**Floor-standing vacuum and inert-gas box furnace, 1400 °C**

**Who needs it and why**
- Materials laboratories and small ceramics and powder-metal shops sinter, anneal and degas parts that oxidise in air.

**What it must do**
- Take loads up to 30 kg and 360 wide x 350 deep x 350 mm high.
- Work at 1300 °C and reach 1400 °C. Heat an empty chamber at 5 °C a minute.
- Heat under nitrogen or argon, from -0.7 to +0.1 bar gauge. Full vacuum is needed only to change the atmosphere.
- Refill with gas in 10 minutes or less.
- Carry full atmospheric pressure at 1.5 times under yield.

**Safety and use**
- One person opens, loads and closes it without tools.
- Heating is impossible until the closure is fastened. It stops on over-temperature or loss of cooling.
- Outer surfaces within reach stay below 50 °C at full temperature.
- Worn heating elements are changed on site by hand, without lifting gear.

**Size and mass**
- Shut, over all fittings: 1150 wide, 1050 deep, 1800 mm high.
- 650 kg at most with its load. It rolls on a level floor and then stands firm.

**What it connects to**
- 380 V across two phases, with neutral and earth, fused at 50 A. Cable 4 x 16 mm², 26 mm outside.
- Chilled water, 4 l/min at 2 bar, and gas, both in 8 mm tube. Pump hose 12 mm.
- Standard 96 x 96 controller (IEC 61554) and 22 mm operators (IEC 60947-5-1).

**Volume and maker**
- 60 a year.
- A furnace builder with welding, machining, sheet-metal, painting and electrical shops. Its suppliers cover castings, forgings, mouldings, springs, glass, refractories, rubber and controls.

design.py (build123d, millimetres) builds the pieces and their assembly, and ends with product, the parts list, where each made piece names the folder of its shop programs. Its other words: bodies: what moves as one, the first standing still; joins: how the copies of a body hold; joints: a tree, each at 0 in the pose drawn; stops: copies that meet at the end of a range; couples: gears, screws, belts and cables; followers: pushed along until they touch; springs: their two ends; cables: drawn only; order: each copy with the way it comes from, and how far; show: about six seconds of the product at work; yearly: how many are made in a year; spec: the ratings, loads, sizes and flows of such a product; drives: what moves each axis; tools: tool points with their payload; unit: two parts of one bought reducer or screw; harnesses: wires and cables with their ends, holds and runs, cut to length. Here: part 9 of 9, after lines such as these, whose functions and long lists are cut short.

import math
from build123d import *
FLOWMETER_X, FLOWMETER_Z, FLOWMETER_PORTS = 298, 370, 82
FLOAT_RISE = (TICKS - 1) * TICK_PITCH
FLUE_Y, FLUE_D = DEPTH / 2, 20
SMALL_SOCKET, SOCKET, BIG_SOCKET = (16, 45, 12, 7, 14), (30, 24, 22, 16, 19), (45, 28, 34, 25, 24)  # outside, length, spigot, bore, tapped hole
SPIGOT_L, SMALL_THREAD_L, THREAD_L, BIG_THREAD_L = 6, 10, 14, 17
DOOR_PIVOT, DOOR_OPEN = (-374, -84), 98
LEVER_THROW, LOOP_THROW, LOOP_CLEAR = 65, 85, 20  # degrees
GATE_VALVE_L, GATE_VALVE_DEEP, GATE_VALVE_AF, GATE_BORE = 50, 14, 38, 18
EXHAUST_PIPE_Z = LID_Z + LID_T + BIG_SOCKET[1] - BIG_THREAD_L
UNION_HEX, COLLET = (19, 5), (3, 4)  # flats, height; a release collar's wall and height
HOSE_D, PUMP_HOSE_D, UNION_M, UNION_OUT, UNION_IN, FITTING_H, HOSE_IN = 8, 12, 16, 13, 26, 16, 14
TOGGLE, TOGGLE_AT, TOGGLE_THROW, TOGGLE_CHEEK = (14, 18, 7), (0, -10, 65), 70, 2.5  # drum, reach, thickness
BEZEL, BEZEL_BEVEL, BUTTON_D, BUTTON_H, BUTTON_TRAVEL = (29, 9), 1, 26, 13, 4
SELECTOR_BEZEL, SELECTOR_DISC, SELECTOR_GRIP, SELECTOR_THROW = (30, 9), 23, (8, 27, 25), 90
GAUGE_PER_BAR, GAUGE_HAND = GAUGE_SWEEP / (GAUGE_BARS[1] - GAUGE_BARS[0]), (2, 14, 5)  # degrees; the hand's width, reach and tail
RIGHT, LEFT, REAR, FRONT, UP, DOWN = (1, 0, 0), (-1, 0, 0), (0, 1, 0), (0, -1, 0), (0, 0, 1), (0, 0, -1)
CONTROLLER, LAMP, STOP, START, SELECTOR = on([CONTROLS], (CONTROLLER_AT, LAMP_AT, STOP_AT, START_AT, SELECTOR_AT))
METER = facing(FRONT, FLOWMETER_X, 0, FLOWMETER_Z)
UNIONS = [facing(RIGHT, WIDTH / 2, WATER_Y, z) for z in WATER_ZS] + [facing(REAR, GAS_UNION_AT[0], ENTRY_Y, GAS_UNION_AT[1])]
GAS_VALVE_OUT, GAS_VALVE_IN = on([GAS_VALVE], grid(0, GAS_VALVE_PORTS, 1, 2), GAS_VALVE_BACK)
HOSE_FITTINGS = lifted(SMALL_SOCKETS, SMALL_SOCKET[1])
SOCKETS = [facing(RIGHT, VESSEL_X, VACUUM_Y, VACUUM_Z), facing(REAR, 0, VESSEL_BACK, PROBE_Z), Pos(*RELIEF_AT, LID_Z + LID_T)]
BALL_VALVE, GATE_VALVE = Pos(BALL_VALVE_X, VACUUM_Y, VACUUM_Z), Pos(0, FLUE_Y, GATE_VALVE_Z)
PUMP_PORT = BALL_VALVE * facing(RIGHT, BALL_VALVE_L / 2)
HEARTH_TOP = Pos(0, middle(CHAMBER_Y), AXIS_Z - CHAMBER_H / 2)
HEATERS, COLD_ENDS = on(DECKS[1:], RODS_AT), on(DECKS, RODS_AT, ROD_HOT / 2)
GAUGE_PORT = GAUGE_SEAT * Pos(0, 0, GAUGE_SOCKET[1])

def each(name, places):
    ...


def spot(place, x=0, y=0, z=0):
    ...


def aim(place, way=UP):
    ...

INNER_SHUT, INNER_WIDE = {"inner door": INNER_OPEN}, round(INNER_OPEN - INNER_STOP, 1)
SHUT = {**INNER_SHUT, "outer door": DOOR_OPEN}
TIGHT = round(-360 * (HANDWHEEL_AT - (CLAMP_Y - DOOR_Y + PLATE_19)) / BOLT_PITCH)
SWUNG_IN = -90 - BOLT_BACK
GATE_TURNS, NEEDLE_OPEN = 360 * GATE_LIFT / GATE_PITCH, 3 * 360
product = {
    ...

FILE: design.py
    "show": [
        {"move": {"latch loop": LOOP_THROW}, "seconds": 0.2},
        {"move": {"latch lever": LEVER_THROW}, "seconds": 0.2},
        {"move": INNER_SHUT, "seconds": 0.9},
        {"move": {"latch lever": 0, "latch loop": 0}, "seconds": 0.3},
        {"move": {"outer door": DOOR_OPEN}, "seconds": 1},
        {"move": {"swing bolt 1": SWUNG_IN, "swing bolt 2": SWUNG_IN}, "seconds": 0.6},
        {"move": {"handwheel 1": TIGHT, "handwheel 2": TIGHT}, "seconds": 0.9},
        {"move": {"gauge hand": -GAUGE_PER_BAR, "breaker": TOGGLE_THROW}, "seconds": 0.6},
        {"move": {"vacuum valve": 90, "gas valve": 90, "selector": -SELECTOR_THROW}, "seconds": 0.5},
        {"move": {"gas needle": 720, "float": FLOAT_RISE / 2, "gauge hand": 0, "fan 1": 1440, "fan 2": 1440}, "seconds": 0.6},
        {"move": {"exhaust wheel": 720, "start": BUTTON_TRAVEL, "fan 1": 2880, "fan 2": 2880}, "seconds": 0.6},
        {"move": {"start": 0}, "seconds": 0.2},
        {"light": True, "seconds": 0.8},
    ],
    "spec": {
        "grams": 500000,
        "size": [1100, 1630, 1610],  # with both doors open
        "volts": 380,
        "watts": 12000,
        "hot": {**dict.fromkeys(each("Heating rod", HEATERS), 1450), **dict.fromkeys(each("Cold end", COLD_ENDS), 630)},  # the ends where they leave the lining
        "mates": [
            ["Control plate-1", "22 hole", spot(START), aim(START)],
            ["Control plate-1", "cutout 96", spot(CONTROLLER), aim(CONTROLLER)],
            ["Pump fitting-1", "push-in 12", spot(PUMP_PORT, z=FITTING_H + COLLET[1]), aim(PUMP_PORT)],
            *[[union, "push-in 8", spot(place, z=UNION_OUT + COLLET[1]), aim(place)] for union, place in zip(each("Union", UNIONS), UNIONS)],
            *[[port, "G1/2 port", spot(place, z=SOCKET[1]), aim(place)] for port, place in zip(each("Socket", SOCKETS), SOCKETS)],
            ["Big socket-1", "G1 port", [0, FLUE_Y, EXHAUST_PIPE_Z + BIG_THREAD_L], list(UP)],
            ["Gate valve body-1", "G1 port", spot(GATE_VALVE, z=GATE_VALVE_L / 2), list(UP)],
            ["Gauge socket-1", "G1/8 port", spot(GAUGE_PORT), aim(GAUGE_PORT)],
        ],
        "loads": [{"on": "Hearth-1", "newtons": 300, "way": list(DOWN), "at": spot(HEARTH_TOP)}, {"in": "Back plate-1", "bar": -1}],
        "flows": [
            {"of": "water", "bar": 2, "in": spot(HOSE_FITTINGS[0], z=1), "out": spot(HOSE_FITTINGS[1], z=1), "bore": 5},
            {"of": "air", "bar": -1, "in": spot(SOCKETS[0]), "out": spot(PUMP_PORT, z=1),
             "open": {**SHUT, "vacuum valve": 0}, "shut": {**SHUT, "vacuum valve": 90}, "bore": 9},
            {"of": "argon", "bar": 2, "in": spot(METER, 0, -FLOWMETER_PORTS / 2, 1), "out": spot(METER, 0, FLOWMETER_PORTS / 2, 1),
             "open": {"gas needle": NEEDLE_OPEN, "float": FLOAT_RISE}, "shut": {"gas needle": 0}, "bore": 0.5},
            {"of": "argon", "bar": 2, "in": spot(GAS_VALVE_IN, z=HOSE_IN + 2), "out": spot(GAS_VALVE_OUT, z=HOSE_IN + 2),
             "open": {"gas valve": 90}, "shut": {"gas valve": 0}, "bore": 2},
            {"of": "argon", "bar": 0.2, "in": spot(HOSE_FITTINGS[2], z=1), "out": spot(GATE_VALVE, z=GATE_VALVE_L / 2 - 2),
             "open": {**SHUT, "vacuum valve": 90, "exhaust wheel": GATE_TURNS}, "shut": {**SHUT, "vacuum valve": 90, "exhaust wheel": 0}, "bore": 4},
        ],
    },
}
